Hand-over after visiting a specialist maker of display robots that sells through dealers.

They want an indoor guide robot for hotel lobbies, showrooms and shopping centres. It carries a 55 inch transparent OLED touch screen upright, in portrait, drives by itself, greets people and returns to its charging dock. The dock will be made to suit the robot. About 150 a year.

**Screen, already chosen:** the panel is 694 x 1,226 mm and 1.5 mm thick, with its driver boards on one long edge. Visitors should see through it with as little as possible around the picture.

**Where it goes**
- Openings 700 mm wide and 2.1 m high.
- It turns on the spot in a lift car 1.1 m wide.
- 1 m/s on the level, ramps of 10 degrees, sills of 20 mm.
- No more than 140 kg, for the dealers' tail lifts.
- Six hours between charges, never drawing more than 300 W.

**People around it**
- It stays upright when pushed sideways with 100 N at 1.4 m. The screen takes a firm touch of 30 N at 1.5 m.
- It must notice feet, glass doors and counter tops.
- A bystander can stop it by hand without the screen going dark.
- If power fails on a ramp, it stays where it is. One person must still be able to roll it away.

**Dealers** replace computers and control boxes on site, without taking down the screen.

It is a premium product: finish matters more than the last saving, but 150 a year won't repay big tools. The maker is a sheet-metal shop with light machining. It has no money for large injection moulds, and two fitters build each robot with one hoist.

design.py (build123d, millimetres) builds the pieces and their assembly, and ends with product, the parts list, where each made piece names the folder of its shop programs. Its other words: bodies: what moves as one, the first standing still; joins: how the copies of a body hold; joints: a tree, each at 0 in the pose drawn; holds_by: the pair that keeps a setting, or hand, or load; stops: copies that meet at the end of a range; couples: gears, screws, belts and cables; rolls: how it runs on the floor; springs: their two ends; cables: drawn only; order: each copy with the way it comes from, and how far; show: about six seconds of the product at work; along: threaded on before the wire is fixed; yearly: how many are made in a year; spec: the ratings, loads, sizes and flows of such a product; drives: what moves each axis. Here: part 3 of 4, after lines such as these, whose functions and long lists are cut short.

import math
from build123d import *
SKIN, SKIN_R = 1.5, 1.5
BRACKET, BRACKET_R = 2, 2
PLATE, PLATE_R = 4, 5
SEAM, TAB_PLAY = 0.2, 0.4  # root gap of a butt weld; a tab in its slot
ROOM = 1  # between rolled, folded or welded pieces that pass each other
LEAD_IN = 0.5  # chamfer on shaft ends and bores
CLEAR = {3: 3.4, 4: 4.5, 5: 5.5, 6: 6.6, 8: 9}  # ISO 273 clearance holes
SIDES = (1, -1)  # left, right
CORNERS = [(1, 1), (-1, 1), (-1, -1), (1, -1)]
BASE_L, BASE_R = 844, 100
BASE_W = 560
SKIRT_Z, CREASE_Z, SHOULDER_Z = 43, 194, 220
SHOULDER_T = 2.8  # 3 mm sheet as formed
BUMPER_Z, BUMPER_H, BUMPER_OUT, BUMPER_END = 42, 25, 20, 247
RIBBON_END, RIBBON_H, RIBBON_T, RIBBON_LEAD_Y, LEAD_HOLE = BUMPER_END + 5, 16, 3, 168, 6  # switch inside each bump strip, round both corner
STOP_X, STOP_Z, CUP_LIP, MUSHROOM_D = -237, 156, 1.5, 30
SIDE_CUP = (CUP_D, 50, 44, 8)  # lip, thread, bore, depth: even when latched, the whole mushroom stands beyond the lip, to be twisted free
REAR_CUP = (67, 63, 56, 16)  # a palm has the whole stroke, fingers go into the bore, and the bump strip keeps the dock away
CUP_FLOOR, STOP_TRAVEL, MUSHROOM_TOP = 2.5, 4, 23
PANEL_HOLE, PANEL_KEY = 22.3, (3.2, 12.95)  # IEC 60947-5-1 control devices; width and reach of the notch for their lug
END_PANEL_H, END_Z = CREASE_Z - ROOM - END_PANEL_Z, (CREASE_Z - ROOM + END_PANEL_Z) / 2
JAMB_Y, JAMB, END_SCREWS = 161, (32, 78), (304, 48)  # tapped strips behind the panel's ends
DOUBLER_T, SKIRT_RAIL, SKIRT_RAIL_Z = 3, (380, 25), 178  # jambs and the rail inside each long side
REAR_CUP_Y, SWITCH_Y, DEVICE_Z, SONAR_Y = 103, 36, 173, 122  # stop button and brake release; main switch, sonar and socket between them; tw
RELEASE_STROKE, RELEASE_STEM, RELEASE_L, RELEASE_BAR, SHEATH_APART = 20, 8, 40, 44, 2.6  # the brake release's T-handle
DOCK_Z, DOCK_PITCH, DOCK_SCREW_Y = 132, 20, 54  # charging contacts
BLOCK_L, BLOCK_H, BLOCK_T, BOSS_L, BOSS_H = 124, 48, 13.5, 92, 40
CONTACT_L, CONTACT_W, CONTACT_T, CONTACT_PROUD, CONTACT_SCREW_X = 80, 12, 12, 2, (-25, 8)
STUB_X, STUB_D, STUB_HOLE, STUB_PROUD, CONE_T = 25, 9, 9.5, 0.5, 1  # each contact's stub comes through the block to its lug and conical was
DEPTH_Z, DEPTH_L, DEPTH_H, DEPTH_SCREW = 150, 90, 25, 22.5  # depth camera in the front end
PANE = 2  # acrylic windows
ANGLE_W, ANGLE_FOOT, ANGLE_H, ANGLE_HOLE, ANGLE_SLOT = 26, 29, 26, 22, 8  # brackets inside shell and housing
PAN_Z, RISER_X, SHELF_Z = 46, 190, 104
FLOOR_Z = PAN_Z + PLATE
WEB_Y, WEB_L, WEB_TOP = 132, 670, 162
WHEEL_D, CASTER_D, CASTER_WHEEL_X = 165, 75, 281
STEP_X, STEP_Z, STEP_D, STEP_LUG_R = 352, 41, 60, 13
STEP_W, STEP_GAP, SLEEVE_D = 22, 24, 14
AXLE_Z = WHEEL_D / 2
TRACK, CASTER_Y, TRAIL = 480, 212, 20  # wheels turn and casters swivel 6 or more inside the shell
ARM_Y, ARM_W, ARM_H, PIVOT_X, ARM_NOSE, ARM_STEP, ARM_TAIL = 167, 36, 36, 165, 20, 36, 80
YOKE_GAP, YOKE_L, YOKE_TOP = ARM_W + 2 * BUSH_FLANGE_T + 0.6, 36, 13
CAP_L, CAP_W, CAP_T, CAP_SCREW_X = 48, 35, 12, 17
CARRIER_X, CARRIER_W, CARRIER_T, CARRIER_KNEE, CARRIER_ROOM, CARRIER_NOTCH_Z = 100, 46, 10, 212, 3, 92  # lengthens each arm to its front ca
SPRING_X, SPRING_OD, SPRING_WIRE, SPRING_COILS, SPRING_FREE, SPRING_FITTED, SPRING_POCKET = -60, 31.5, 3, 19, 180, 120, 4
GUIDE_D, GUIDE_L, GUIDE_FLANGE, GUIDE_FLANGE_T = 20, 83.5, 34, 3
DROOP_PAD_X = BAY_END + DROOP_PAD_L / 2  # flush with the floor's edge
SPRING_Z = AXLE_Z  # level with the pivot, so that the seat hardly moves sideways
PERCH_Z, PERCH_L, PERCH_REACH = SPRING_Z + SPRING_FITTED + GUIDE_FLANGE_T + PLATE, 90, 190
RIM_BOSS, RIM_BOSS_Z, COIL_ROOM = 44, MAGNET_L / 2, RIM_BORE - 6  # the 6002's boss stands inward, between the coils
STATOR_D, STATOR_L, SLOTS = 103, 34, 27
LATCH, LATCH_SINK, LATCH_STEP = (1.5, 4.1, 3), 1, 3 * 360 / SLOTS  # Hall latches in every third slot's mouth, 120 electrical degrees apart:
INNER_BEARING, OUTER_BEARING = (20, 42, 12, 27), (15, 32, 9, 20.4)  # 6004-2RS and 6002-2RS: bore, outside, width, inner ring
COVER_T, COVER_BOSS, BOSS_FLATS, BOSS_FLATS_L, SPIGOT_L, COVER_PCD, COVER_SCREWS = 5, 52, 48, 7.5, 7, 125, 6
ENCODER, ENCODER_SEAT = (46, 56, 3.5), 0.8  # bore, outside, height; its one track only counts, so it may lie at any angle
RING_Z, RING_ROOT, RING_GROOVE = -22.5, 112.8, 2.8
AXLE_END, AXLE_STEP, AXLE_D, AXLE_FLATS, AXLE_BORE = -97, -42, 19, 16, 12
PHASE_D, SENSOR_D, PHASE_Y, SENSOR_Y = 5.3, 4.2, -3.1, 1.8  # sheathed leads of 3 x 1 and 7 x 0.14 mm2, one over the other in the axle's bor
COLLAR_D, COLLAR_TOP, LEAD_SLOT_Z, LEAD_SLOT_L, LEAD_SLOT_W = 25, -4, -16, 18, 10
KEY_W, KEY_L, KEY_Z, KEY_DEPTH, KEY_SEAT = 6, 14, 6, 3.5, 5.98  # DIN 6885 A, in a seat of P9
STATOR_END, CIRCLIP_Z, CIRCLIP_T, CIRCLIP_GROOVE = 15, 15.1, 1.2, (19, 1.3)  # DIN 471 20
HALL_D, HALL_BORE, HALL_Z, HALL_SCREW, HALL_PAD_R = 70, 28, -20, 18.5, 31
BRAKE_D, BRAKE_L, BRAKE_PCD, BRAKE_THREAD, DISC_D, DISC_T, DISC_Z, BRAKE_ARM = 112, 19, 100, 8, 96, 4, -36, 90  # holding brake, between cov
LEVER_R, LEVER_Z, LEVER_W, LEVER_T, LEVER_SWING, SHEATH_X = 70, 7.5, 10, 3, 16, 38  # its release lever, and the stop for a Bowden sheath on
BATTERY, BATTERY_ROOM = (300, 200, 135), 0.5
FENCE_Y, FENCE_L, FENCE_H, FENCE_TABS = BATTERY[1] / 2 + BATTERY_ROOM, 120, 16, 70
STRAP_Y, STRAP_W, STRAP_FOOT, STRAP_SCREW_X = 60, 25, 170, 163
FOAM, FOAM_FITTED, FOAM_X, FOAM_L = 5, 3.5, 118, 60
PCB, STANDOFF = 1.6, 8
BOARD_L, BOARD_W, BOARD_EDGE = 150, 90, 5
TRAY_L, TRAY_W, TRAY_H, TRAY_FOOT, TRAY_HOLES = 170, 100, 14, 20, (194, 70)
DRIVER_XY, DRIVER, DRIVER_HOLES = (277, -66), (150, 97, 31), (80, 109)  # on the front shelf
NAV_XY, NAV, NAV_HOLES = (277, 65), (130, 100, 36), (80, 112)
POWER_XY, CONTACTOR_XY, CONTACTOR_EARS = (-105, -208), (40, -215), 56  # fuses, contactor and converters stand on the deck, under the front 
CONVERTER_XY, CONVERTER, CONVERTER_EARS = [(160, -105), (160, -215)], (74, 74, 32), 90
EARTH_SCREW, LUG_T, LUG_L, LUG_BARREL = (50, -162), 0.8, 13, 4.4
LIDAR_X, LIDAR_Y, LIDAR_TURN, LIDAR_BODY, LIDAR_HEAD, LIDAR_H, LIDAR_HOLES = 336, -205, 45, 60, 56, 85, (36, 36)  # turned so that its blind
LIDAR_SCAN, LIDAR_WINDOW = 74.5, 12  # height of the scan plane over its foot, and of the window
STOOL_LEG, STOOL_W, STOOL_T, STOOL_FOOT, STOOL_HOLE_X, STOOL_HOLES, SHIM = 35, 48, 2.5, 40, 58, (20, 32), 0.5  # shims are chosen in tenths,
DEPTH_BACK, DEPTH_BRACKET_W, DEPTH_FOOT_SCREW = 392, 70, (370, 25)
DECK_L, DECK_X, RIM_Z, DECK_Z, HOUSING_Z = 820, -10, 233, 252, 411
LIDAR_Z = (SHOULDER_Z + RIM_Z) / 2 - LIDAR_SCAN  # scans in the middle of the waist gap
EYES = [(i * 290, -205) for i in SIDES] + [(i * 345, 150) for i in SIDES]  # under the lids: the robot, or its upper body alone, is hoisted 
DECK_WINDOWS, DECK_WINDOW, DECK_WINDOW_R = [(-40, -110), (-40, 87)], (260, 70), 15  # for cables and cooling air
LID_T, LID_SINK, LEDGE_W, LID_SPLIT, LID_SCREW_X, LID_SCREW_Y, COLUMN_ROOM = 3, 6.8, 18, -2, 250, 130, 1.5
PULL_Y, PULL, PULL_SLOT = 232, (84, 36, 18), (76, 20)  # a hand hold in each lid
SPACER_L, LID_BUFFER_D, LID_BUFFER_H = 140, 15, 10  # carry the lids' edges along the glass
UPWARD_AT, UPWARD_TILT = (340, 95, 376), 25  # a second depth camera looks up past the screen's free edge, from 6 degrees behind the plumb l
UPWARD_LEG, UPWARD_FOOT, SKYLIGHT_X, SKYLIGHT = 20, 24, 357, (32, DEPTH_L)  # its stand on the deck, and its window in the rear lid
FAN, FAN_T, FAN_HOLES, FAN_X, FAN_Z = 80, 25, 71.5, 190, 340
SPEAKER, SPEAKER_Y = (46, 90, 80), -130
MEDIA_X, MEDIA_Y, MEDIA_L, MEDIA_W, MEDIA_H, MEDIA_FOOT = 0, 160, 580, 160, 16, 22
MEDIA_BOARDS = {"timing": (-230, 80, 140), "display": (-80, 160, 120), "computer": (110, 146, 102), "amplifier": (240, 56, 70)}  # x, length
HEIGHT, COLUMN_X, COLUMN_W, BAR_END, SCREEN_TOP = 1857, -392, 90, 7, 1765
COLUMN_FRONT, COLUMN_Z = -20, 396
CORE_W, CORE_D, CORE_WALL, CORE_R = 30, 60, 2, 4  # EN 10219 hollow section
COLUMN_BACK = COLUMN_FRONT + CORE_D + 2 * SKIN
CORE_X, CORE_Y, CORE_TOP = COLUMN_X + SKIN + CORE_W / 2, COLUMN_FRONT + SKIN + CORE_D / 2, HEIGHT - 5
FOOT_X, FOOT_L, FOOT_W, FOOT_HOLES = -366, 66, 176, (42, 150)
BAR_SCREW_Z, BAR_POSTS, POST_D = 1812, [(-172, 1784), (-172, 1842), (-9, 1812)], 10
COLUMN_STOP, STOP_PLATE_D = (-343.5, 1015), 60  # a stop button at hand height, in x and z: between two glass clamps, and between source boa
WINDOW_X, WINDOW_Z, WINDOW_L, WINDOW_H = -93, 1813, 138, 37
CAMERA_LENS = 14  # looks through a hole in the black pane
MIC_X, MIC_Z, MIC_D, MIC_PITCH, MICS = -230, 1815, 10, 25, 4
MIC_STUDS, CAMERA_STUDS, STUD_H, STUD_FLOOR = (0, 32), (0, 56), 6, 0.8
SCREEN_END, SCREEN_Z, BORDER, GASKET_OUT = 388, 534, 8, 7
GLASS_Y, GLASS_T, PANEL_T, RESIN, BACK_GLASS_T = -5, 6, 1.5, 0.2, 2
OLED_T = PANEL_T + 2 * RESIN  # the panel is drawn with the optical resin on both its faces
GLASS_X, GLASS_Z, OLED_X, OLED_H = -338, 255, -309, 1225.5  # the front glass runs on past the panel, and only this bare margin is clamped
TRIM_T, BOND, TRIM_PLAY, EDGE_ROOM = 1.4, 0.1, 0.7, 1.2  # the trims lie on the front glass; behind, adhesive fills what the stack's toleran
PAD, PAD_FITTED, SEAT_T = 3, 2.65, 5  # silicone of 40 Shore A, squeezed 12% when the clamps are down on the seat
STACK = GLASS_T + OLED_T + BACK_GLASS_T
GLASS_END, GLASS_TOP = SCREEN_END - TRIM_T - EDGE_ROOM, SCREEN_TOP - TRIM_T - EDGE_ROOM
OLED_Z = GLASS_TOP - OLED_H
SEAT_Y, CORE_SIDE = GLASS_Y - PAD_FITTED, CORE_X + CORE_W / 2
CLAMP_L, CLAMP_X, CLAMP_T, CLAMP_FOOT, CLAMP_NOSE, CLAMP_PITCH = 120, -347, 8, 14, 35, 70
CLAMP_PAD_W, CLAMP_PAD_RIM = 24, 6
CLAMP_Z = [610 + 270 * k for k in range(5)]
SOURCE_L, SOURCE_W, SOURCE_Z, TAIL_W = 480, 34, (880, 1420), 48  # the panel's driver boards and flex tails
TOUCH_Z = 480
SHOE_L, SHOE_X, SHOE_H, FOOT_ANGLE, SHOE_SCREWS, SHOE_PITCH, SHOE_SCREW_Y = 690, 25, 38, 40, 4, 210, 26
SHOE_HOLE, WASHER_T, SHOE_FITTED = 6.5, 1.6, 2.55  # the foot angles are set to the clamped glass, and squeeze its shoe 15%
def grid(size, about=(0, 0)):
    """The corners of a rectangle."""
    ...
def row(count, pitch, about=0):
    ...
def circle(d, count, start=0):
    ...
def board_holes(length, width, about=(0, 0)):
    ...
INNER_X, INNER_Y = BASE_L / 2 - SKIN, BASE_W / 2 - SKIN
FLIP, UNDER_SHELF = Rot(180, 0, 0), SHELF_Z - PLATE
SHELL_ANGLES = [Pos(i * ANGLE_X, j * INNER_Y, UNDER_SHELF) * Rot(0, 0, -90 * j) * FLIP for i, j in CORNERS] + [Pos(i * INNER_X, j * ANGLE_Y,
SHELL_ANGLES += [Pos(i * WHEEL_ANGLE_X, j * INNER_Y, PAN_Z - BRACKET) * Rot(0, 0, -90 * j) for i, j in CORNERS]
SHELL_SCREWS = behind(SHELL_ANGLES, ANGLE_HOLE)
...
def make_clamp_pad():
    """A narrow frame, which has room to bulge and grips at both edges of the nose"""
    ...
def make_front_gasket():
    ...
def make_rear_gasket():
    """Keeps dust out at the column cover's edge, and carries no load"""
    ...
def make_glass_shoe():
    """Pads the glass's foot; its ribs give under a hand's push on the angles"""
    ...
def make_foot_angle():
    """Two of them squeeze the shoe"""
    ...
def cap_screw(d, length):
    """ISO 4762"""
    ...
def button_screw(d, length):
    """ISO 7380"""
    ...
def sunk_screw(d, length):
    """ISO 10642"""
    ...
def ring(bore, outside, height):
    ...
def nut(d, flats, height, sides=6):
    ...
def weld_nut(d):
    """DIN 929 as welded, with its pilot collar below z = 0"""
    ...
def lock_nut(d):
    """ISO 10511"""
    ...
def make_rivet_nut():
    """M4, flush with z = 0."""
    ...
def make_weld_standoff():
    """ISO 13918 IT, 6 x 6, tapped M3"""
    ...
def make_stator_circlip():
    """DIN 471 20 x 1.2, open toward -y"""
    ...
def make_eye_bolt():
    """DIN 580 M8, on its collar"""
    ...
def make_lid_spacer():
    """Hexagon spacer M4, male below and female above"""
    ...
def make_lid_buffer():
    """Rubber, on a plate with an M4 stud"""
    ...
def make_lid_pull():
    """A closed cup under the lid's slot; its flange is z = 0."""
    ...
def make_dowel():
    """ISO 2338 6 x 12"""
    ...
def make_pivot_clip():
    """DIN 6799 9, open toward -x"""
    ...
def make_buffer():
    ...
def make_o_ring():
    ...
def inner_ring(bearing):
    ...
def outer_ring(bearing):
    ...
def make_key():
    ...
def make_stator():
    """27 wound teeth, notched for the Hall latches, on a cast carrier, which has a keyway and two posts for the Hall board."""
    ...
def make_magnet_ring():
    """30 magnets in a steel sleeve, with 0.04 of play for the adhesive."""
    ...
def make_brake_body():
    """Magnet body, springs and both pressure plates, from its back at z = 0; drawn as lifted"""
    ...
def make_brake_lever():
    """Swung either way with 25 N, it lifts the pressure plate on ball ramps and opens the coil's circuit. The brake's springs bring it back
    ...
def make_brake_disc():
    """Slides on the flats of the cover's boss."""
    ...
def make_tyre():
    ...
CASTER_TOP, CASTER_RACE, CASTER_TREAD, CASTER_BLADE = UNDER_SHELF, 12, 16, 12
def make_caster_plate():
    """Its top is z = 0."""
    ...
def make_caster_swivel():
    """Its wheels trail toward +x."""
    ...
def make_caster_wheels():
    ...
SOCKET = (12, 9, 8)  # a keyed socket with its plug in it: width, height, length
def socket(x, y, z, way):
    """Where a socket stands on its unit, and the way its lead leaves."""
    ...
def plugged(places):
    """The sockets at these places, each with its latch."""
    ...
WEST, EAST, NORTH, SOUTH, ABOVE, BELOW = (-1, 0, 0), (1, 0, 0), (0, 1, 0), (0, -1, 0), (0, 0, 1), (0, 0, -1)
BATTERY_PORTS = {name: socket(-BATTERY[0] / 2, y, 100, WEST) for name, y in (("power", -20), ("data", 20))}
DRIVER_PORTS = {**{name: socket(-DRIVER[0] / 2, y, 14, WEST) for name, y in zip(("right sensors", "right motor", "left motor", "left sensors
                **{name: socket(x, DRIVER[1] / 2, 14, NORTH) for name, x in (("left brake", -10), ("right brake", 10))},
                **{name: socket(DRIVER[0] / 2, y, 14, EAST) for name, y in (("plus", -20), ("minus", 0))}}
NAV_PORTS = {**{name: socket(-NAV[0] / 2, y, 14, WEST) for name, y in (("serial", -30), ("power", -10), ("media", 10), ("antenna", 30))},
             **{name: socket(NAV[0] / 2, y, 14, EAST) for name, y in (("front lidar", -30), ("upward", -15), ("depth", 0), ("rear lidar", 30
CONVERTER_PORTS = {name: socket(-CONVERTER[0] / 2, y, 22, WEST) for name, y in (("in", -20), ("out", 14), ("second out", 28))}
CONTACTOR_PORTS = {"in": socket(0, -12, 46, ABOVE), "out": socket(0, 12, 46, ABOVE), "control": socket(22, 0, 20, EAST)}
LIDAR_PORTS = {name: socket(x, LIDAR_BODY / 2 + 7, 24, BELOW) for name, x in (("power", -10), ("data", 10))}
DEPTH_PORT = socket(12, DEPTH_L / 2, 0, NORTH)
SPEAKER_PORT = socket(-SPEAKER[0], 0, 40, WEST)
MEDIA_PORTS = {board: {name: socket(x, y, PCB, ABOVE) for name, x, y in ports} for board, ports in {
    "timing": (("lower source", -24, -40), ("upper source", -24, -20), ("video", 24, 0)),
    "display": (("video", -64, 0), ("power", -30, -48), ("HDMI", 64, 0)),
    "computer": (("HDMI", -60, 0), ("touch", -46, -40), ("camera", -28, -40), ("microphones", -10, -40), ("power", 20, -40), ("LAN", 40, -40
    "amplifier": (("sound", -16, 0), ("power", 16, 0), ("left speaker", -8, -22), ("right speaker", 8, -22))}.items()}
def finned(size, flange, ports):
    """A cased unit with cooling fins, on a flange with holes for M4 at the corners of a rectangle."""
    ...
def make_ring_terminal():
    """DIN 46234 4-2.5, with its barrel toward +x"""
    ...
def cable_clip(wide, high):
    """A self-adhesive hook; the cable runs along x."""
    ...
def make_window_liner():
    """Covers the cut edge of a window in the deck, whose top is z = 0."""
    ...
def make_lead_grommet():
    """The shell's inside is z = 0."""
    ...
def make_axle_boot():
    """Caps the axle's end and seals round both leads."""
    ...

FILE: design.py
def make_slot_grommet():
    """Lines the axle's slot, where the leads come out to stator and Hall board."""
    with BuildPart() as grommet:
        with BuildSketch(Plane.XZ.offset(-COLLAR_D / 2)):
            SlotOverall(LEAD_SLOT_L, LEAD_SLOT_W, rotation=90)
            SlotOverall(LEAD_SLOT_L - 1.4, LEAD_SLOT_W - 1.4, rotation=90, mode=Mode.SUBTRACT)
        extrude(amount=(COLLAR_D - AXLE_BORE) / 2)
    return grommet.part


def make_battery():
    with BuildPart() as battery:
        Box(*BATTERY, align=UP)
        fillet(battery.edges().filter_by(Axis.Z), 8)
        chamfer(battery.edges().group_by(Axis.Z)[-1], 2)
        with Locations(*[(x, 0, BATTERY[2]) for x in row(2, 200)]):  # hand grips
            Box(30, 80, 20, align=DOWN, mode=Mode.SUBTRACT)
        add(plugged(BATTERY_PORTS.values()))
    return battery.part


def make_motor_driver():
    return finned(DRIVER, DRIVER_HOLES, DRIVER_PORTS)


def make_navigation_computer():
    return finned(NAV, NAV_HOLES, NAV_PORTS)


def make_converter():
    return finned(CONVERTER, (CONVERTER_EARS, 0), CONVERTER_PORTS)


def make_contactor():
    with BuildPart() as contactor:
        Box(44, 44, 46, align=UP)
        fillet(contactor.edges().filter_by(Axis.Z), 12)
        with BuildSketch():
            SlotCenterToCenter(CONTACTOR_EARS, 16, rotation=90)
            with GridLocations(0, CONTACTOR_EARS, 1, 2):
                Circle(CLEAR[4] / 2, mode=Mode.SUBTRACT)
        extrude(amount=BRACKET)
        add(plugged(CONTACTOR_PORTS.values()))
    return contactor.part


def make_lidar():
    """Its window stands in the waist gap. The plugs hang under a block on its back, which is its blind side."""
    body, low, high = 48, LIDAR_SCAN - LIDAR_WINDOW / 2, LIDAR_SCAN + LIDAR_WINDOW / 2
    with BuildPart() as lidar:
        Box(LIDAR_BODY, LIDAR_BODY, body, align=UP)
        fillet(lidar.edges().filter_by(Axis.Z), 6)
        revolve(turned([(0, body), (LIDAR_HEAD, body), (LIDAR_HEAD, low), (LIDAR_HEAD - 1, low), (LIDAR_HEAD - 2, high), (LIDAR_HEAD - 1, high), (LIDAR_HEAD - 1, LIDAR_H, 2), (0, LIDAR_H)]))
        extrude(span(-18, 18, LIDAR_BODY / 2, LIDAR_BODY / 2 + 13, Plane.XY.offset(24)), 14)
        add(plugged(LIDAR_PORTS.values()))
        extrude(holes(3, grid(LIDAR_HOLES)), 8, mode=Mode.SUBTRACT)
    return lidar.part


def make_depth_camera():
    """Its back is x = 0."""
    with BuildPart() as camera:
        with BuildSketch(Plane.YZ):
            RectangleRounded(DEPTH_L, DEPTH_H, 7)
        extrude(amount=25)
        extrude(holes(10, [(y, 0) for y in row(4, 20)], Plane.YZ.offset(25)), -1, mode=Mode.SUBTRACT)
        extrude(holes(3, [(y, 0) for y in row(2, 2 * DEPTH_SCREW)], Plane.YZ), 8, mode=Mode.SUBTRACT)
        add(plugged([DEPTH_PORT]))
    return camera.part


DEVICE_L, STOP_BEZEL, MUSHROOM_H = 32, 6, 9


def make_stop_switch():
    """The fixed part of a stop button, on the face of its panel."""
    with BuildPart() as switch:
        revolve(turned([(0, -DEVICE_L), (22, -DEVICE_L, 1), (22, 0), (28, 0), (28, STOP_BEZEL, 1), (14.1, STOP_BEZEL), (14.1, -8), (0, -8)]))
        extrude(span(10, PANEL_KEY[1] - SEAM, -1.5, 1.5), -2)  # the lug that takes the twist
    return switch.part


def make_stop_mushroom():
    rim = MUSHROOM_TOP - MUSHROOM_H
    with BuildPart() as mushroom:
        revolve(turned([(0, STOP_TRAVEL - 8), (14, STOP_TRAVEL - 8), (14, rim), (MUSHROOM_D, rim), (MUSHROOM_D, MUSHROOM_TOP), (0, MUSHROOM_TOP)]))
        fillet(mushroom.edges().group_by(Axis.Z)[-1], 2)
    return mushroom.part


def make_stop_plate():
    """Yellow, between the column's cover and its stop button; its outside is z = 0. With the cover it is as thick as a cup's floor"""
    with BuildPart() as plate:
        with BuildSketch():
            Circle(STOP_PLATE_D / 2)
            Circle(PANEL_HOLE / 2, mode=Mode.SUBTRACT)
            Rectangle(PANEL_KEY[1], PANEL_KEY[0], align=(Align.MIN, Align.CENTER), mode=Mode.SUBTRACT)
        extrude(amount=SKIN - CUP_FLOOR)
    return plate.part


def make_release_guide():
    """The fixed part of the brake release, on the face of its panel. Both sheaths end in its back."""
    with BuildPart() as guide:
        revolve(turned([(0, -RELEASE_L), (22, -RELEASE_L, 1), (22, 0), (26, 0), (26, 2, LEAD_IN), (RELEASE_STEM + 0.1, 2), (RELEASE_STEM + 0.1, 4 - RELEASE_L), (0, 4 - RELEASE_L)]))
        extrude(span(10, PANEL_KEY[1] - SEAM, -1.5, 1.5), -2)  # the lug that takes the twist
        extrude(holes(2, [(s * SHEATH_APART, 0) for s in SIDES]), -RELEASE_L, mode=Mode.SUBTRACT)
    return guide.part


def make_release_handle():
    with BuildPart() as handle:
        extrude(holes(RELEASE_STEM, [(0, 0)], Plane.XY.offset(4 - RELEASE_L)), RELEASE_L + MUSHROOM_TOP - 8)
        with BuildSketch(Plane.XY.offset(MUSHROOM_TOP)):
            SlotOverall(RELEASE_BAR, RELEASE_STEM + 4)
        extrude(amount=-6)
        fillet(handle.edges().group_by(Axis.Z)[-1], 2)
    return handle.part


def panel_device(face):
    """A 22 mm device with a flat bezel; face is the size of its button, membrane or cap."""
    with BuildPart() as device:
        revolve(turned([(0, -DEVICE_L), (22, -DEVICE_L, 1), (22, 0), (25, 0), (25, 1.5, 0.8), (face + 1, 1.5), (face + 1, 0.5), (face, 0.5), (face, 1.5), (0, 1.5)]))
    return device.part


def make_light_strip():
    """Its back lies on the housing's floor, and its face looks at the lens across 3.5 of air."""
    with BuildPart() as strip:
        revolve(span(LED_R, LED_R + LED_T, -LED_W / 2, LED_W / 2, Plane(Rot(0, 0, -LED_ARC / 2) * Rot(90, 0, 0))), revolution_arc=LED_ARC)
    return strip.part


def make_ribbon_switch():
    with BuildPart() as ribbon:
        extrude(round_end(RIBBON_T, RIBBON_T, RIBBON_END), RIBBON_H / 2, both=True)
    return ribbon.part


def slab(length, width, height):
    with BuildPart() as part:
        Box(length, width, height, align=UP)
    return part.part


def media_board(name, chip):
    """chip: the size of its main chip with the heat sink."""
    _, length, width = MEDIA_BOARDS[name]
    with BuildPart() as board:
        with BuildSketch():
            RectangleRounded(length, width, 3)
            with Locations(*board_holes(length, width)):
                Circle(3.2 / 2, mode=Mode.SUBTRACT)
        extrude(amount=PCB)
        with Locations((0, 8, PCB)):
            Box(*chip, align=UP)
        with Locations(*[(x, 8, PCB + 4) for x in row(chip[0] // 5 - 1, 5)]):
            Box(3, chip[1], chip[2], align=UP, mode=Mode.SUBTRACT)
        add(plugged(MEDIA_PORTS[name].values()))
    return board.part


def make_speaker():
    """A closed box with its cone on x = 0."""
    deep, wide, high = SPEAKER
    with BuildPart() as speaker:
        extrude(span(-deep, 0, -wide / 2, wide / 2, r=4), high)
        with Locations(Plane((0, 0, high / 2), z_dir=EAST)):
            Cone(10, 32, 10, align=DOWN, mode=Mode.SUBTRACT)
        extrude(span(-deep - 16, -deep + 5, -33, 33, r=4), BRACKET)
        extrude(holes(CLEAR[4], SPEAKER_EARS), BRACKET, mode=Mode.SUBTRACT)
        add(plugged([SPEAKER_PORT]))
    return speaker.part


def make_fan():
    with BuildPart() as fan:
        with BuildSketch():
            RectangleRounded(FAN, FAN, 4)
            Circle(FAN / 2 - 2, mode=Mode.SUBTRACT)
            with GridLocations(FAN_HOLES, FAN_HOLES, 2, 2):
                Circle(CLEAR[4] / 2, mode=Mode.SUBTRACT)
        extrude(amount=FAN_T)
        Cylinder(15, FAN_T - 2, align=UP)
        with PolarLocations(26, 4):  # struts
            Box(26, 3, 2, align=UP)
        with PolarLocations(24, 7):  # blades
            with Locations(Pos(0, 0, 13) * Rot(50, 0, 0)):
                Box(24, 15, 1.2)
    return fan.part


SOURCE_PORT = socket(PCB, 24, 35 - SOURCE_L / 2, EAST)


def make_source_board():
    """Lies with x = 0 on the core's side, from the panel's back toward +y."""
    with BuildPart() as board:
        extrude(span(0, PCB, 0, SOURCE_W), SOURCE_L / 2, both=True)
        with Locations(*[(PCB, 22, z) for z in row(6, 70)]):
            Box(3, 10, 16)
        add(plugged([SOURCE_PORT]))
    return board.part


TOUCH_PORTS = {"USB": socket(PCB, 22, -26, EAST), "sensor": socket(PCB, 22, 26, EAST)}


def make_touch_controller():
    with BuildPart() as board:
        extrude(span(0, PCB, 0, SOURCE_W), 35, both=True)
        with Locations((PCB, 17, 0)):
            Box(3, 14, 14)
        add(plugged(TOUCH_PORTS.values()))
    return board.part


OLED_Y = GLASS_Y + GLASS_T
BAR_PORT = socket(30, 0, PCB, ABOVE)


def make_oled_panel():
    """The panel with its touch film, and the flex tails that pass between the clamps. Placed as the seat is."""
    tails = [z for between in row(4, CLAMP_Z[1] - CLAMP_Z[0], CLAMP_Z[2]) for z in row(2, 70, between)]
    board = CORE_SIDE + PCB
    with BuildPart() as panel:
        extrude(span(OLED_X, GLASS_END, OLED_Z, GLASS_TOP), -OLED_T)
        for z in tails:
            extrude(outline([(OLED_X, -0.6), (board, -0.6), (board, -10), (board + 0.4, -10), (board + 0.4, -1), (OLED_X, -1)], Plane.XZ.offset(TAIL_W / 2 - z)), TAIL_W, dir=(0, 1, 0))
    return panel.part


def make_front_glass():
    """One lower corner is clipped, to clear the column's foot."""
    with BuildPart() as glass:
        extrude(span(GLASS_X, GLASS_END, GLASS_Z, GLASS_TOP), GLASS_T)
        chamfer(glass.edges().filter_by(Axis.Z).group_by(Axis.X)[0].sort_by(Axis.Y)[0], 18)
    return glass.part


def make_rear_glass():
    with BuildPart() as glass:
        extrude(span(OLED_X, GLASS_END, OLED_Z, GLASS_TOP), BACK_GLASS_T)
    return glass.part


def make_camera():
    """The board stands on two studs, its lens toward -z."""
    with BuildPart() as camera:
        with BuildSketch():
            RectangleRounded(76, CAMERA_STUDS[1] + 8, 3)
            with GridLocations(*CAMERA_STUDS, 1, 2):
                Circle(3.2 / 2, mode=Mode.SUBTRACT)
        extrude(amount=PCB)
        Cylinder(CAMERA_LENS / 2, STUD_H - SEAM, align=DOWN)
        with Locations((0, 0, PCB)):
            Box(24, 24, 5, align=UP)
        add(plugged([BAR_PORT]))
    return camera.part


def make_microphone_array():
    with BuildPart() as array:
        with BuildSketch():
            RectangleRounded(MICS * MIC_PITCH, MIC_STUDS[1] + 8, 3)
            with GridLocations(*MIC_STUDS, 1, 2):
                Circle(3.2 / 2, mode=Mode.SUBTRACT)
        extrude(amount=PCB)
        Box(MICS * MIC_PITCH, MIC_SEAL_W + 2, STUD_H - MIC_SEAL_FITTED, align=DOWN)  # the capsules' carrier
        extrude(holes(2, [(x, 0) for x in row(MICS, MIC_PITCH)]), -STUD_H, mode=Mode.SUBTRACT)
        add(plugged([BAR_PORT]))
    return array.part


# ---------------------------------------------------------------- places

def on(points, z):
    return [Pos(x, y, z) for x, y in points]


def under(points, z):
    return [Pos(x, y, z) * Rot(180, 0, 0) for x, y in points]


def facing(x, y, z, way):
    """A place whose z looks along way, level, and whose y is up."""
    return Location(Plane((x, y, z), x_dir=Vector(ABOVE).cross(Vector(way)), z_dir=way))


def within(places, *inner):
    return [place * spot for place in places for spot in inner]


HUBS = [facing(0, s * TRACK / 2, AXLE_Z, (0, s, 0)) for s in SIDES]
BRAKES = [hub * Rot(0, 0, 90 + 90 * s) * Pos(0, 0, BRAKE_Z) for hub, s in zip(HUBS, SIDES)]  # their x is the robot's
ARMS = [Pos(0, s * ARM_Y, AXLE_Z) for s in SIDES]
BRAKE_BODIES = within(HUBS, Pos(0, 0, BRAKE_Z))  # both with the lever up
CARRIERS = [arm * Pos(0, 0, CARRIER_SEAT + CARRIER_T / 2) * Rot(90 - 90 * s, 0, 0) for arm, s in zip(ARMS, SIDES)]
PINS = [facing(PIVOT_X, s * (ARM_Y + YOKE_GAP / 2 + PLATE), AXLE_Z, (0, s, 0)) for s in SIDES]
GUIDES = [Pos(SPRING_X, s * ARM_Y, PERCH_Z - PLATE) for s in SIDES]
SWIVELS = [Pos(x, y, CASTER_TOP) * Rot(0, 0, 180 * (x > 0)) for x, y in CASTERS]
STOOLS, LIDAR_FEET = within(LIDARS, Pos(0, 0, SHELF_Z + SHIM)), within(LIDARS, Pos(0, 0, LIDAR_Z))
CONVERTERS, CONTACTOR = on(CONVERTER_XY, DECK_Z), Pos(*CONTACTOR_XY, DECK_Z)
BATTERY_AT, DRIVER_AT, NAV_AT = Pos(0, 0, PAN_Z), Pos(*DRIVER_XY, SHELF_Z), Pos(*NAV_XY, SHELF_Z)
CONTROL_AT, POWER_AT = within(TRAYS, Pos(0, 0, TRAY_H - SKIN + STANDOFF))

CUPS = [facing(STOP_X, -BASE_W / 2, STOP_Z, SOUTH), *[facing(-BASE_L / 2, s * REAR_CUP_Y, END_Z, WEST) for s in SIDES]]
*STOPS, RELEASE_AT = [place * Pos(0, 0, -sizes[3]) for place, sizes in zip(CUPS, (SIDE_CUP, REAR_CUP, REAR_CUP))]
STOPS += [facing(COLUMN_STOP[0], COLUMN_BACK + CUP_FLOOR - SKIN, COLUMN_STOP[1], NORTH)]  # on its yellow plate
SWITCH_AT, SOCKET_AT, DOCK = (facing(-BASE_L / 2, y, z, WEST) for y, z in ((-SWITCH_Y, DEVICE_Z), (SWITCH_Y, DEVICE_Z), (0, DOCK_Z)))
SONARS = [facing(-BASE_L / 2, 0, DEVICE_Z, WEST), *[facing(BASE_L / 2, s * SONAR_Y, DEVICE_Z, EAST) for s in SIDES]]
ENDS = [Rot(0, 0, 0), Rot(0, 0, 180)]
END_PANELS = within(ENDS, facing(BASE_L / 2, 0, END_Z, EAST))
DEPTH_CAMERAS = [Pos(DEPTH_BACK, 0, DEPTH_Z), Pos(*UPWARD_AT) * Rot(0, UPWARD_TILT - 90, 0)]
BUMPERS = within(ENDS, Pos(0, 0, BUMPER_Z + BUMPER_H / 2))
SPACER_Z = DECK_Z + PLATE + WASHER_T
ANTENNA_AT = Pos(0, BASE_W / 2 - 55, SHOULDER_Z - SHOULDER_T) * FLIP
MEDIA_Z = DECK_Z + MEDIA_H - SKIN + STANDOFF
MEDIA_AT = {name: Pos(x, MEDIA_Y, MEDIA_Z) for name, (x, _, _) in MEDIA_BOARDS.items()}
FANS = [facing(x, INNER_Y, FAN_Z, SOUTH) for x in row(2, 2 * FAN_X, DECK_X)]
BAR_IN = COLUMN_FRONT + SKIN
CAMERA_AT, MICS_AT = facing(WINDOW_X, BAR_IN + STUD_H, WINDOW_Z, NORTH), facing(MIC_X, BAR_IN + STUD_H, MIC_Z, NORTH)
SOURCES = [Pos(CORE_SIDE, OLED_Y, z) for z in SOURCE_Z]
TOUCH_AT = Pos(CORE_SIDE, OLED_Y, TOUCH_Z)
TRIM_Y = GLASS_Y - BOND - TRIM_T + TRIM_W / 2
TERMINALS = within([DOCK], *under(STUBS, STUB_Z)) + [Pos(*EARTH_SCREW, DECK_Z)]
CLIP_X, CLAMP_BACK, LOOP_Z = -321, SEAT_Y + CLAMP_H + CLAMP_T, 153
CLIP_SPOTS = {  # by the piece that they stick to: place, the face's normal, the cable's run
    **{f"Glass clamp-{k}": [((CLIP_X, CLAMP_BACK, z), NORTH, ABOVE)] for k, z in enumerate(CLAMP_Z, 1)},
    "Left web-1": [((182, WEB_Y, 142), SOUTH, ABOVE), ((-60, WEB_Y, 168), SOUTH, EAST), ((-215, WEB_Y + PLATE, 196), NORTH, EAST), ((215, WEB_Y + PLATE, 196), NORTH, EAST),
                   ((325, WEB_Y + PLATE, 118), NORTH, EAST)],
    "Right web-1": [((-92, -WEB_Y, 185), NORTH, ABOVE), ((270, -WEB_Y, 166), NORTH, EAST), ((-25, -WEB_Y, 166), NORTH, EAST), ((230, -WEB_Y - PLATE, 202), SOUTH, EAST),
                    ((-320, -WEB_Y - PLATE, 124), SOUTH, EAST)],
    "Chassis pan-1": [((-345, -128, SHELF_Z), ABOVE, EAST), ((-384, -75, SHELF_Z), ABOVE, NORTH), ((362, 160, SHELF_Z), ABOVE, NORTH), ((-240, 203, SHELF_Z), ABOVE, EAST),
                      ((-349, -214, SHELF_Z), ABOVE, NORTH), ((394, -108, SHELF_Z), ABOVE, EAST)],
    "Media tray-1": [((-170, 200, DECK_Z + MEDIA_H), ABOVE, EAST), ((10, 200, DECK_Z + MEDIA_H), ABOVE, EAST)],
}
CLIPS = [Location(Plane(at, x_dir=run, z_dir=normal)) for spots in CLIP_SPOTS.values() for at, normal, run in spots]
MOTOR_CLIPS = [Location(Plane((x, s * WEB_Y, LOOP_Z), x_dir=EAST, z_dir=(0, -s, 0))) for s in SIDES for x in (0, 130)]


def upright(y):
    """For what is drawn in the robot's x and z, and grows from y toward the front."""
    return facing(0, y, 0, SOUTH)


def copies(piece, places):
    return [place * piece for place in places]


if __name__ == "__main__":
    m3x6, m4x6, m4x12, m6x16, m6x25 = button_screw(3, 6), button_screw(4, 6), button_screw(4, 12), cap_screw(6, 16), cap_screw(6, 25)
    standoff, panel_nut = ring(3, STANDOFF_HOLE, STANDOFF), nut(22, 25, 3)
    assembly = Compound(children=[
        Location() * make_chassis_pan(),  # Chassis pan-1
        Location() * make_left_web(),  # Left web-1
        Location() * make_right_web(),  # Right web-1
        *copies(make_pivot_yoke(), on([(PIVOT_X, s * ARM_Y) for s in SIDES], FLOOR_Z)),  # Pivot yoke
        *copies(make_step_lug(), [facing(STEP_X, s * STEP_GAP / 2, STEP_Z, (0, s, 0)) for s in SIDES]),  # Step lug
        *copies(weld_nut(6), under(DECK_SCREWS, DECK_Z - 2 * PLATE)),  # Post nut
        facing(STEP_X, -STEP_W / 2, STEP_Z, NORTH) * make_step_wheel(),  # Step wheel-1
        facing(STEP_X, -STEP_GAP / 2, STEP_Z, NORTH) * make_step_sleeve(),  # Step sleeve-1
        facing(STEP_X, -STEP_GAP / 2 - PLATE, STEP_Z, SOUTH) * cap_screw(8, 45),  # Step bolt-1
        facing(STEP_X, STEP_GAP / 2 + PLATE, STEP_Z, NORTH) * lock_nut(8),  # Step nut-1
        *copies(make_caster_plate(), on(CASTERS, CASTER_TOP)),  # Caster plate
        *copies(make_caster_swivel(), SWIVELS),  # Caster swivel
        *copies(make_caster_wheels(), within(SWIVELS, facing(TRAIL, 0, CASTER_D / 2 - CASTER_TOP, NORTH))),  # Caster wheels
        *copies(m6x16, on(REAR_CASTER_SCREWS, SHELF_Z)),  # Caster screw
        *copies(m6x25, on(FRONT_CASTER_SCREWS, CASTER_TOP + CARRIER_T)),  # Front caster screw
        *copies(lock_nut(6), under(FRONT_CASTER_SCREWS + REAR_CASTER_SCREWS, CASTER_TOP - PLATE)),  # Caster nut

        *copies(make_swing_arm(), ARMS),  # Swing arm
        *copies(make_pivot_bush(), within(ARMS, *[facing(PIVOT_X, s * ARM_W / 2, 0, (0, s, 0)) for s in SIDES])),  # Pivot bush
        *copies(make_pivot_pin(), PINS),  # Pivot pin
        *copies(make_pivot_clip(), within(PINS, Pos(0, 0, -PIN_GRIP - CLIP_T) * Rot(0, 0, 90))),  # Pivot clip
        *copies(make_axle_cap(), within(ARMS, Pos(0, 0, -AXLE_FLATS / 2 - CAP_T))),  # Axle cap
        *copies(m6x25, within(ARMS, *under([(x, 0) for x in row(2, 2 * CAP_SCREW_X)], -AXLE_FLATS / 2 - CAP_T))),  # Cap screw
        *copies(make_wheel_spring(), on([(SPRING_X, s * ARM_Y) for s in SIDES], SPRING_Z)),  # Wheel spring
        *copies(make_spring_guide(), GUIDES),  # Spring guide
        *copies(m6x16, within(GUIDES, Pos(0, 0, PLATE))),  # Guide screw
        *copies(make_buffer(), within(GUIDES, Pos(0, 0, -GUIDE_FLANGE_T - GUIDE_L))),  # Bump buffer
        *copies(make_droop_pad(), on([(DROOP_PAD_X, s * ARM_Y) for s in SIDES], FLOOR_Z)),  # Droop pad
        *copies(make_caster_carrier(), CARRIERS),  # Caster carrier
        *copies(make_dowel(), within(ARMS, *on(CARRIER_DOWELS, CARRIER_SEAT - DOWEL_DEPTH))),  # Carrier dowel
        *copies(m6x25, within(ARMS, *on(CARRIER_SCREWS, CARRIER_SEAT + CARRIER_T))),  # Carrier screw

        *copies(make_hub_axle(), HUBS),  # Hub axle
        *copies(make_key(), within(HUBS, Pos(0, INNER_BEARING[0] / 2 - KEY_DEPTH, KEY_Z))),  # Stator key
        *copies(make_slot_grommet(), within(HUBS, Pos(0, 0, LEAD_SLOT_Z))),  # Slot grommet
        *copies(make_axle_boot(), within(HUBS, Pos(0, 0, AXLE_END))),  # Axle boot
        *copies(make_stator(), HUBS),  # Stator
        *copies(make_stator_circlip(), within(HUBS, Pos(0, 0, CIRCLIP_Z))),  # Stator circlip
        *copies(slab(*LATCH), within(HUBS, *LATCHES)),  # Hall latch
        *copies(make_hall_board(), within(HUBS, Pos(0, 0, HALL_Z) * Rot(0, 180, 0))),  # Hall board
        *copies(m3x6, within(HUBS, *under([(x, 0) for x in row(2, 2 * HALL_SCREW)], HALL_Z - PCB))),  # Hall screw
        *copies(inner_ring(INNER_BEARING), within(HUBS, Pos(0, 0, COVER_LIP))),  # Cover bearing inner
        *copies(outer_ring(INNER_BEARING), within(HUBS, Pos(0, 0, COVER_LIP))),  # Cover bearing outer
        *copies(inner_ring(OUTER_BEARING), within(HUBS, Pos(0, 0, RIM_BOSS_Z))),  # Rim bearing inner
        *copies(outer_ring(OUTER_BEARING), within(HUBS, Pos(0, 0, RIM_BOSS_Z))),  # Rim bearing outer
        *copies(make_hub_rim(), HUBS),  # Hub rim
        *copies(make_magnet_ring(), HUBS),  # Magnet ring
        *copies(make_tyre(), HUBS),  # Tyre
        *copies(make_hub_cover(), HUBS),  # Hub cover
        *copies(ring(*ENCODER), within(HUBS, Pos(0, 0, RIM_EDGE - ENCODER_SEAT))),  # Encoder ring
        *copies(make_o_ring(), within(HUBS, Pos(0, 0, RING_Z))),  # Hub seal
        *copies(m4x12, within(HUBS, *under(circle(COVER_PCD, COVER_SCREWS), RIM_EDGE - COVER_T))),  # Hub screw
        *copies(make_brake_body(), BRAKE_BODIES),  # Brake body
        *copies(make_brake_lever(), BRAKE_BODIES),  # Brake lever
        *copies(make_brake_disc(), within(HUBS, Pos(0, 0, DISC_Z))),  # Brake disc
        *copies(make_brake_plate(), within(BRAKES, Pos(0, 0, -PLATE))),  # Brake plate
        *copies(sunk_screw(4, 10), within(BRAKES, *under(BRAKE_SCREWS, -PLATE))),  # Brake screw
        *copies(button_screw(5, 12), within(BRAKES, Pos(BRAKE_ARM, 0))),  # Brake plate screw

        Pos(0, 0, PAN_Z - PLATE) * make_battery_plate(),  # Battery plate-1
        *copies(make_battery_fence(), [facing(0, s * FENCE_Y, PAN_Z, (0, s, 0)) for s in SIDES]),  # Battery fence
        BATTERY_AT * make_battery(),  # Battery-1
        *copies(make_strap_pad(), on(grid((2 * FOAM_X, 2 * STRAP_Y)), PAN_Z + BATTERY[2] + FOAM_FITTED - FOAM)),  # Strap pad
        *copies(make_battery_strap(), on([(0, s * STRAP_Y) for s in SIDES], PAN_Z)),  # Battery strap
        *copies(m4x6, on(STRAP_SCREWS, PAN_Z + BRACKET)),  # Strap screw
        *copies(sunk_screw(4, 8), under(PLATE_SCREWS, PAN_Z - PLATE)),  # Plate screw
        *copies(make_board_tray(), TRAYS),  # Board tray
        *copies(m4x6, within(TRAYS, *on(grid(TRAY_HOLES), SKIN))),  # Tray screw
        *copies(standoff, within(TRAYS, *on(board_holes(BOARD_L, BOARD_W), TRAY_H - SKIN))),  # Base standoff
        POWER_AT * make_power_board(),  # Power board-1
        CONTROL_AT * make_base_controller(),  # Base controller-1
        *copies(m3x6, within([CONTROL_AT, POWER_AT], *on(board_holes(BOARD_L, BOARD_W), PCB))),  # Board screw
        DRIVER_AT * make_motor_driver(),  # Motor driver-1
        NAV_AT * make_navigation_computer(),  # Navigation computer-1
        CONVERTERS[0] * make_converter(),  # Display converter-1
        CONVERTERS[1] * make_converter(),  # Logic converter-1
        CONTACTOR * make_contactor(),  # Contactor-1
        *copies(m4x6, on(SUPPLY_SCREWS, DECK_Z + BRACKET) + on([EARTH_SCREW], DECK_Z + LUG_T)),  # Supply screw
        *copies(make_lidar_stool(), STOOLS),  # Lidar stool
        *copies(ring(3.1, 6, SHIM), on(STOOL_SCREWS, SHELF_Z)),  # Stool shim
        *copies(m3x6, on(STOOL_SCREWS, SHELF_Z + SHIM + STOOL_T)),  # Stool screw
        *copies(make_lidar(), LIDAR_FEET),  # Lidar
        *copies(m3x6, within(LIDAR_FEET, *under(grid(LIDAR_HOLES), -STOOL_T))),  # Lidar screw
        Pos(DEPTH_BACK, 0, SHELF_Z) * make_depth_bracket(),  # Depth bracket-1
        Pos(*UPWARD_AT) * make_camera_stand(),  # Camera stand-1
        *copies(make_depth_camera(), DEPTH_CAMERAS),  # Depth camera
        *copies(m3x6, within(DEPTH_CAMERAS, *[facing(-BRACKET, y, 0, WEST) for y in row(2, 2 * DEPTH_SCREW)])),  # Depth screw
        *copies(m4x6, on(STAND_SCREWS, DECK_Z + BRACKET)),  # Stand screw
        *copies(m4x6, on(UNIT_SCREWS + DEPTH_SCREWS, SHELF_Z + BRACKET)),  # Shelf screw
        *copies(make_ring_terminal(), TERMINALS),  # Ring terminal
        *copies(cable_clip(8, 7.5), CLIPS),  # Cable clip
        *copies(cable_clip(11, 13.5), MOTOR_CLIPS),  # Motor lead clip

        Location() * make_lower_shell(),  # Lower shell-1
        *copies(make_wall_bracket(), SHELL_ANGLES + HOUSING_ANGLES),  # Wall bracket
        *copies(m4x6, under(SHELL_SCREWS[:8], UNDER_SHELF - BRACKET) + under(SHELL_SCREWS[8:], PAN_Z - BRACKET)),  # Shell screw
        *copies(make_skirt_rail(), within(ENDS, facing(0, INNER_Y, SKIRT_RAIL_Z, SOUTH))),  # Skirt rail
        *copies(make_panel_jamb(), within(END_PANELS, *within(ENDS, Pos(JAMB_Y, 0, -SKIN - DOUBLER_T)))),  # Panel jamb
        END_PANELS[0] * make_front_panel(),  # Front panel-1
        END_PANELS[1] * make_rear_panel(),  # Rear panel-1
        *copies(m4x6, within(END_PANELS, *on(grid(END_SCREWS), 0))),  # Panel screw
        *copies(make_light_lens(), LIGHTS),  # Light lens
        *copies(make_lamp_housing(), LIGHTS),  # Lamp housing
        *copies(make_light_strip(), LIGHTS),  # Light strip
        *copies(make_ribbon_switch(), BUMPERS),  # Ribbon switch
        *copies(make_bump_strip(), BUMPERS),  # Bump strip
        *copies(make_bump_core(), BUMPERS),  # Bump core
        *copies(make_lead_grommet(), within(ENDS, facing(INNER_X, RIBBON_LEAD_Y, BUMPER_Z + BUMPER_H / 2, WEST))),  # Lead grommet
        CUPS[0] * make_side_cup(),  # Side cup-1
        CUPS[1] * make_rear_cup(),  # Rear cup-1
        CUPS[2] * make_rear_cup(),  # Release cup-1
        CUPS[0] * Pos(0, 0, -SKIN) * FLIP * nut(SIDE_CUP[1], 55, CUP_NUT),  # Side cup nut-1
        *copies(nut(REAR_CUP[1], 70, CUP_NUT), within(CUPS[1:], Pos(0, 0, -SKIN) * FLIP)),  # Rear cup nut
        *copies(make_stop_switch(), STOPS),  # Stop switch
        *copies(make_stop_mushroom(), STOPS),  # Stop mushroom
        STOPS[2] * make_stop_plate(),  # Stop plate-1
        RELEASE_AT * make_release_guide(),  # Release guide-1
        RELEASE_AT * make_release_handle(),  # Release handle-1
        SWITCH_AT * panel_device(16),  # Main switch-1
        SOCKET_AT * panel_device(19),  # Charging socket-1
        *copies(panel_device(14), SONARS),  # Ultrasonic sensor
        *copies(panel_nut, within([*STOPS[:2], RELEASE_AT], Pos(0, 0, -CUP_FLOOR) * FLIP) + within([SWITCH_AT, SOCKET_AT, *SONARS], Pos(0, 0, -SKIN) * FLIP) + within(STOPS[2:], Pos(0, 0, -CUP_FLOOR) * FLIP)),  # Panel nut
        DOCK * make_contact_block(),  # Contact block-1
        *copies(make_charging_contact(), within([DOCK], *on([(0, y) for y in row(2, DOCK_PITCH)], CONTACT_PROUD - CONTACT_T))),  # Charging contact
        *copies(m4x12, within([DOCK], *under(CONTACT_SCREWS, -SKIN - BLOCK_T))),  # Contact screw
        *copies(ring(4.3, 9, CONE_T), within(TERMINALS[:2], Pos(0, 0, LUG_T))),  # Lug washer
        *copies(button_screw(4, 10), within(TERMINALS[:2], Pos(0, 0, LUG_T + CONE_T))),  # Lug screw
        *copies(m4x12, within([DOCK], *on([(x, 0) for x in row(2, 2 * DOCK_SCREW_Y)], 0))),  # Block screw
        *copies(make_depth_window(), [facing(INNER_X, 0, DEPTH_Z, WEST), Pos(SKYLIGHT_X, UPWARD_AT[1], HOUSING_Z - LID_T - PANE) * Rot(0, 0, 90)]),  # Depth window
        Pos(0, 0, CREASE_Z) * make_shoulder(),  # Shoulder-1
        ANTENNA_AT * slab(80, 20, 1),  # Antenna-1
        *copies(button_screw(4, 8), on(SHOULDER_SCREWS, SHOULDER_Z)),  # Shoulder screw

        Pos(0, 0, DECK_Z - PLATE) * make_deck_plate(),  # Deck plate-1
        Pos(DECK_X, 0, RIM_Z) * make_deck_rim(),  # Deck rim-1
        Pos(0, 0, SHOULDER_Z + ROOM) * make_neck(),  # Neck-1
        *copies(make_window_liner(), on(DECK_WINDOWS, DECK_Z)),  # Window liner
        *copies(weld_nut(8), under(FOOT_SCREWS + EYES, DECK_Z - PLATE)),  # Weld nut
        *copies(make_eye_bolt(), on(EYES, DECK_Z)),  # Eye bolt
        *copies(make_dowel(), on(FOOT_DOWELS, DECK_Z - PLATE)),  # Foot dowel
        *copies(m6x16, on(DECK_SCREWS, DECK_Z)),  # Deck screw
        Pos(DECK_X, 0, DECK_Z) * make_housing_wall(),  # Housing wall-1
        Pos(0, 0, HOUSING_Z - 2 * LID_T) * make_lid_ledge(),  # Lid ledge-1
        *copies(m4x6, within(HOUSING_ANGLES, Pos(ANGLE_HOLE, 0, BRACKET))),  # Housing screw
        *copies(make_fan(), FANS),  # Fan
        *copies(button_screw(4, 35), [facing(x, BASE_W / 2, z, NORTH) for x, z in FAN_SCREWS]),  # Fan screw
        *copies(lock_nut(4), [facing(x, INNER_Y - FAN_T, z, SOUTH) for x, z in FAN_SCREWS]),  # Fan nut
        *copies(make_speaker(), SPEAKERS),  # Speaker
        *copies(m4x6, on(SPEAKER_SCREWS, DECK_Z + BRACKET)),  # Speaker screw
        Pos(MEDIA_X, MEDIA_Y, DECK_Z) * make_media_tray(),  # Media tray-1
        *copies(m4x6, on(MEDIA_SCREWS, DECK_Z + SKIN)),  # Media tray screw
        *copies(standoff, on(MEDIA_STANDOFFS, MEDIA_Z - STANDOFF)),  # Media standoff
        MEDIA_AT["timing"] * media_board("timing", (25, 25, 8)),  # Timing board-1
        MEDIA_AT["display"] * media_board("display", (50, 50, 14)),  # Display controller-1
        MEDIA_AT["computer"] * media_board("computer", (60, 45, 20)),  # Media computer-1
        MEDIA_AT["amplifier"] * media_board("amplifier", (15, 25, 12)),  # Amplifier-1
        *copies(m3x6, on(MEDIA_STANDOFFS, MEDIA_Z + PCB)),  # Media screw
        Pos(0, 0, HOUSING_Z - LID_T) * make_front_lid(),  # Front lid-1
        Pos(0, 0, HOUSING_Z - LID_T) * make_rear_lid(),  # Rear lid-1
        *copies(make_lid_pull(), on([(DECK_X, j * PULL_Y) for j in (-1, 1)], HOUSING_Z - LID_T)),  # Lid pull
        *copies(sunk_screw(3, 6), on(LID_SCREWS, HOUSING_Z)),  # Lid screw

        Pos(FOOT_X, CORE_Y, DECK_Z) * make_column_foot(),  # Column foot-1
        *copies(cap_screw(8, 20), on(FOOT_SCREWS, CORE_Z)),  # Foot screw
        Pos(CORE_X, CORE_Y, CORE_Z) * make_column_core(),  # Column core-1
        *copies(make_gusset(), [facing(CORE_X - s * PLATE / 2, CORE_Y + s * CORE_D / 2, CORE_Z, (s, 0, 0)) for s in SIDES]),  # Gusset
        facing(0, COLUMN_FRONT, 0, NORTH) * make_column_shell(),  # Column shell-1
        upright(SEAT_Y) * make_glass_seat(),  # Glass seat-1
        *copies(make_cover_post(), [facing(x, BAR_IN, z, NORTH) for x, z in BAR_POSTS]),  # Cover post

        *copies(make_weld_standoff(), [facing(x, BAR_IN, z, NORTH) for x, z in BAR_STUDS]),  # Weld standoff
        facing(WINDOW_X, BAR_IN, WINDOW_Z, NORTH) * make_camera_window(),  # Camera window-1
        facing(MIC_X, BAR_IN, MIC_Z, NORTH) * make_microphone_seal(),  # Microphone seal-1
        CAMERA_AT * make_camera(),  # Camera-1
        MICS_AT * make_microphone_array(),  # Microphone array-1
        *copies(m3x6, [facing(x, BAR_IN + STUD_H + PCB, z, NORTH) for x, z in BAR_STUDS]),  # Bar board screw
        upright(COLUMN_BACK) * make_column_cover(),  # Column cover-1
        upright(COLUMN_BACK) * make_bar_cover(),  # Bar cover-1
        *copies(make_rivet_nut(), [facing(CORE_X, COLUMN_BACK - SKIN, z, NORTH) for z in CORE_SCREW_Z]),  # Rivet nut
        *copies(m4x12, [facing(x, COLUMN_BACK, z, NORTH) for x, z in [(CORE_X, z) for z in CORE_SCREW_Z] + BAR_POSTS]),  # Cover screw

        upright(OLED_Y) * make_front_glass(),  # Front glass-1
        upright(OLED_Y) * make_oled_panel(),  # OLED panel-1
        upright(GLASS_Y + STACK) * make_rear_glass(),  # Rear glass-1
        *copies(make_source_board(), SOURCES),  # Source board
        TOUCH_AT * make_touch_controller(),  # Touch controller-1
        Location(Plane((SCREEN_END, TRIM_Y, SCREEN_TOP), x_dir=ABOVE, z_dir=WEST)) * make_top_trim(),  # Top trim-1
        Pos(SCREEN_END, TRIM_Y, SCREEN_TOP) * FLIP * make_side_trim(),  # Side trim-1
        Pos(GASKET_END, OLED_Y, SCREEN_Z) * make_sill_trim(),  # Sill trim-1
        Pos(GASKET_END, GLASS_Y - SKIN / 2, SCREEN_Z + BORDER / 2) * make_sill_strip(),  # Sill strip-1
        upright(GLASS_Y) * make_front_gasket(),  # Front gasket-1
        upright(GLASS_Y + STACK + PAD) * make_rear_gasket(),  # Rear gasket-1
        *copies(make_glass_clamp(), [Pos(CLAMP_X, SEAT_Y, z) for z in CLAMP_Z]),  # Glass clamp
        *copies(make_clamp_pad(), [facing(CLAMP_X + CLAMP_NOSE - CLAMP_PAD_W / 2, SEAT_Y + CLAMP_H, z, SOUTH) for z in CLAMP_Z]),  # Clamp pad
        *copies(cap_screw(5, 25), [facing(CLAMP_X, CLAMP_BACK, z, NORTH) for z in CLAMP_SCREWS]),  # Clamp screw
        Pos(SHOE_X, SHOE_Y, DECK_Z) * make_glass_shoe(),  # Glass shoe-1
        *copies(make_foot_angle(), [Pos(SHOE_X, SHOE_Y + j * SHOE_HALF, DECK_Z) * Rot(0, 0, 90 - 90 * j) for j in (-1, 1)]),  # Foot angle
        *copies(ring(4.3, 12, WASHER_T), on(SHOE_HOLES, DECK_Z + PLATE)),  # Angle washer
        *copies(make_lid_spacer(), on(SHOE_HOLES, SPACER_Z)),  # Lid spacer
        *copies(make_lid_buffer(), on(SHOE_HOLES, SPACER_Z + SPACER_L)),  # Lid buffer
    ])


# ---------------------------------------------------------------- cables

BEND = 3.5  # radius in cable diameters
RED, GREEN, BLUE, SLATE, JET, ORANGE = "#b3261e plastic", "#3f9b3a plastic", "#2456a6 plastic", "#777777 plastic", "black rubber", "#d9771c plastic"


def way(start, end, legs, *free):
    """The corners of a way that runs square from start to end. legs names the axis of each leg: the last one along an axis
    ends in line with the end, the others at the free coordinates in turn."""
    points, goal, free = [list(start.position)], list(end.position), iter(free)
    for k, leg in enumerate(legs):
        axis = "xyz".index(leg)
        points.append([*points[-1][:axis], next(free) if leg in legs[k + 1:] else goal[axis], *points[-1][axis + 1:]])
    return [Vector(point) for point in points]


def bent(d, finish, corners, body="frame"):
    """A cable through corners, which are bent round."""
    r, runs = BEND * d, [(b - a).normalized() for a, b in zip(corners, corners[1:])]
    points = [(corners[0], runs[0])]
    for corner, before, after in zip(corners[1:], runs, runs[1:]):
        bend = [(corner - before * r, before), (corner + (after - before) * r * (1 - math.sqrt(0.5)), (before + after).normalized()), (corner + after * r, after)]
        points += bend[(bend[0][0] - points[-1][0]).length < 0.1:]
    points += [(corners[-1], runs[-1])]
    return {"d": d, "finish": finish, "through": [[body, [round(v, 2) for v in at], [round(v, 3) for v in run]] for at, run in points]}


def lead(d, finish, *course):
    return bent(d, finish, way(*course))


def arm_lead(hand, rides, hangs, d, finish, *course):
    """Rides on the arm for so many bends, and hangs free over so many more. A hanging loop rises from the arm, clear of the pan at full droop."""
    corners = way(*course)
    if hangs:
        corners[rides + 1] += Vector(0, 0, LOOP_RISE)
    cable = bent(d, finish, corners)
    points, last = cable["through"], 1 + 3 * rides
    return {**cable, "through": [[f"{hand} arm", *point[1:]] for point in points[:last]] + points[last + 3 * hangs:]}


def latch_lead(hand, latch):
    """A flat three-core lead, on edge between two coils, to its pads on the Hall board."""
    drop = HALL_Z + 0.5 + STATOR_L / 2 - LATCH_SINK
    return bent(0.8, SLATE, [(latch * Pos(x, 0, z)).position for x, z in ((0, 0), (0, drop), (HALL_PAD_R - LATCH_R, drop))], f"{hand} arm")


def bowden(hand, brake, aside, *over):
    """The wire from a brake's lever to the release handle, and its sheath, in easy bends over these points of the frame."""
    eye = (brake * Pos(0, LEVER_R, LEVER_Z)).position
    straight, seat, nipple = [(RELEASE_AT * Pos(aside, 0, z - RELEASE_L)).position for z in (-115, 0, 4)]
    sheath = [(f"{hand} arm", eye - Vector(SHEATH_X, 0), WEST), *[("frame", *point) for point in over], ("frame", straight, WEST), ("frame", seat, WEST)]
    wire = [(f"{hand} brake lever", eye - Vector(LEVER_W / 2, 0), WEST), *sheath, ("brake release", nipple, WEST)]
    return [{"d": d, "finish": finish, "through": [[body, [round(v, 2) for v in at], list(run)] for body, at, run in points]} for d, finish, points in ((1.5, "steel", wire), (5, JET, sheath))]


def plug(unit, port):
    """The back of the plug in a unit's socket."""
    return unit * port * Pos(0, 0, SOCKET[2])


def power(name, x=0, y=0):
    """x, y: to one pole of the plug."""
    return POWER_AT * Pos(*POWER_PLUGS[name], PCB) * Pos(x, y)


def control(name):
    return CONTROL_AT * Pos(*CONTROL_PLUGS[name], PCB)


def media(board, name):
    return plug(MEDIA_AT[board], MEDIA_PORTS[board][name])


def back(device):
    return device * Pos(0, 0, -DEVICE_L) * FLIP


def driver(name):
    return plug(DRIVER_AT, DRIVER_PORTS[name])


def navigation(name):
    return plug(NAV_AT, NAV_PORTS[name])


def converter(k, name):
    return plug(CONVERTERS[k], CONVERTER_PORTS[name])


def contactor(name):
    return plug(CONTACTOR, CONTACTOR_PORTS[name])


def lidar(k, name):
    return plug(LIDAR_FEET[k], LIDAR_PORTS[name])


WINDING, HALL_LEAD = Pos(0, 33, -11.4) * Rot(90, 0, 0), Pos(0, HALL_PAD_R, -16.8) * Rot(90, 0, 0)
BRAKE_LEADS = within(BRAKES, Pos(BRAKE_D / 2, 0, 9))
LIGHT_LEADS = [place * Pos(LED_LEAD[0], -j * LED_LEAD[1], -LED_W / 2) * FLIP for place, (_, j) in zip(LIGHTS, CORNERS)]
RIBBON_LEADS = within(ENDS, facing(BASE_L / 2, RIBBON_LEAD_Y, BUMPER_Z + BUMPER_H / 2, WEST))
TERMINAL_LEADS = within(TERMINALS, socket(LUG_L, 0, LUG_BARREL / 2, EAST))
FAN_LEADS = within(FANS, Pos(0, -FAN / 2, FAN_T - 5) * Rot(90, 0, 0))
PHASE_Z, SENSOR_Z = AXLE_Z + PHASE_Y, AXLE_Z + SENSOR_Y
PHASE_X, SENSOR_X, LOOP_Y, LOOP_RISE = -68, -62, WEB_Y - 10, 15  # the loops that follow the suspension, one inside the other
RIBBON_X, RISER_Y = BASE_L / 2 - 9.6, CLAMP_BACK + 4.3  # between pan and shell; behind the glass clamps
TOUCH_TAIL = Pos(OLED_X + 3, OLED_Y + OLED_T / 2, OLED_Z) * FLIP

CABLES = [
    # hub motors: phases and sensors, one over the other in the axle; each brake's lead leaves its arm at the pivot
    *[cable for (hand, s), hub, brake in zip((("left", 1), ("right", -1)), HUBS, BRAKE_LEADS) for cable in (
        arm_lead(hand, 2, 1, PHASE_D, ORANGE, hub * WINDING, driver(f"{hand} motor"), "zyxzxyzx", PHASE_Z, s * LOOP_Y, PHASE_X, LOOP_Z + 2.3, 172),
        arm_lead(hand, 2, 1, SENSOR_D, SLATE, hub * HALL_LEAD, driver(f"{hand} sensors"), "zyxzxyzx", SENSOR_Z, s * LOOP_Y, SENSOR_X, LOOP_Z - 2.7, 165),
        arm_lead(hand, 1, 0, 3, JET, brake, driver(f"{hand} brake"), "xzyxzy", PIVOT_X, 180 - 3 * s, 3),
        *[latch_lead(hand, hub * latch) for latch in LATCHES])],
    # battery, main switch, drives and converters
    lead(4, RED, plug(BATTERY_AT, BATTERY_PORTS["power"]) * Pos(3, 0), power("battery", 0, 3.6), "xyxzyz", -192, -128, 310),
    lead(4, JET, plug(BATTERY_AT, BATTERY_PORTS["power"]) * Pos(-3, 0), power("battery", 0, -3.6), "xyxzyxz", -180, -122, -128, 310),
    lead(4, RED, power("switch", -5), back(SWITCH_AT) * Pos(0, 5), "zxzyzxyx", 312, -162, 344, -88, -356),
    lead(4, RED, power("switch", 5), back(SWITCH_AT) * Pos(0, -5), "zxyzxyzyx", 310, -92, -128, 108, -368, -70),
    lead(4, RED, power("drives", 0, 2.85), contactor("in"), "zyxyz", 328, -194),
    lead(4, JET, power("drives", 0, -2.85), driver("minus"), "zxyzxzyx", 312, -72, -128, 166, 382),
    lead(4, RED, contactor("out"), driver("plus"), "zxyzxyzx", 328, 74, -140, 202, 382),
    lead(3, RED, power("precharge"), contactor("out") * Pos(-4.5, -1), "zxyz", 336),
    lead(5, RED, power("display"), converter(0, "in"), "zxzyx", 312, 92),
    lead(4, RED, power("logic"), converter(1, "in"), "zyzxyx", 310, -270, 94),
    # charging, and the bond to the deck
    lead(5, RED, back(SOCKET_AT), power("socket"), "xzyxzyz", -360, 209, -114, 312),
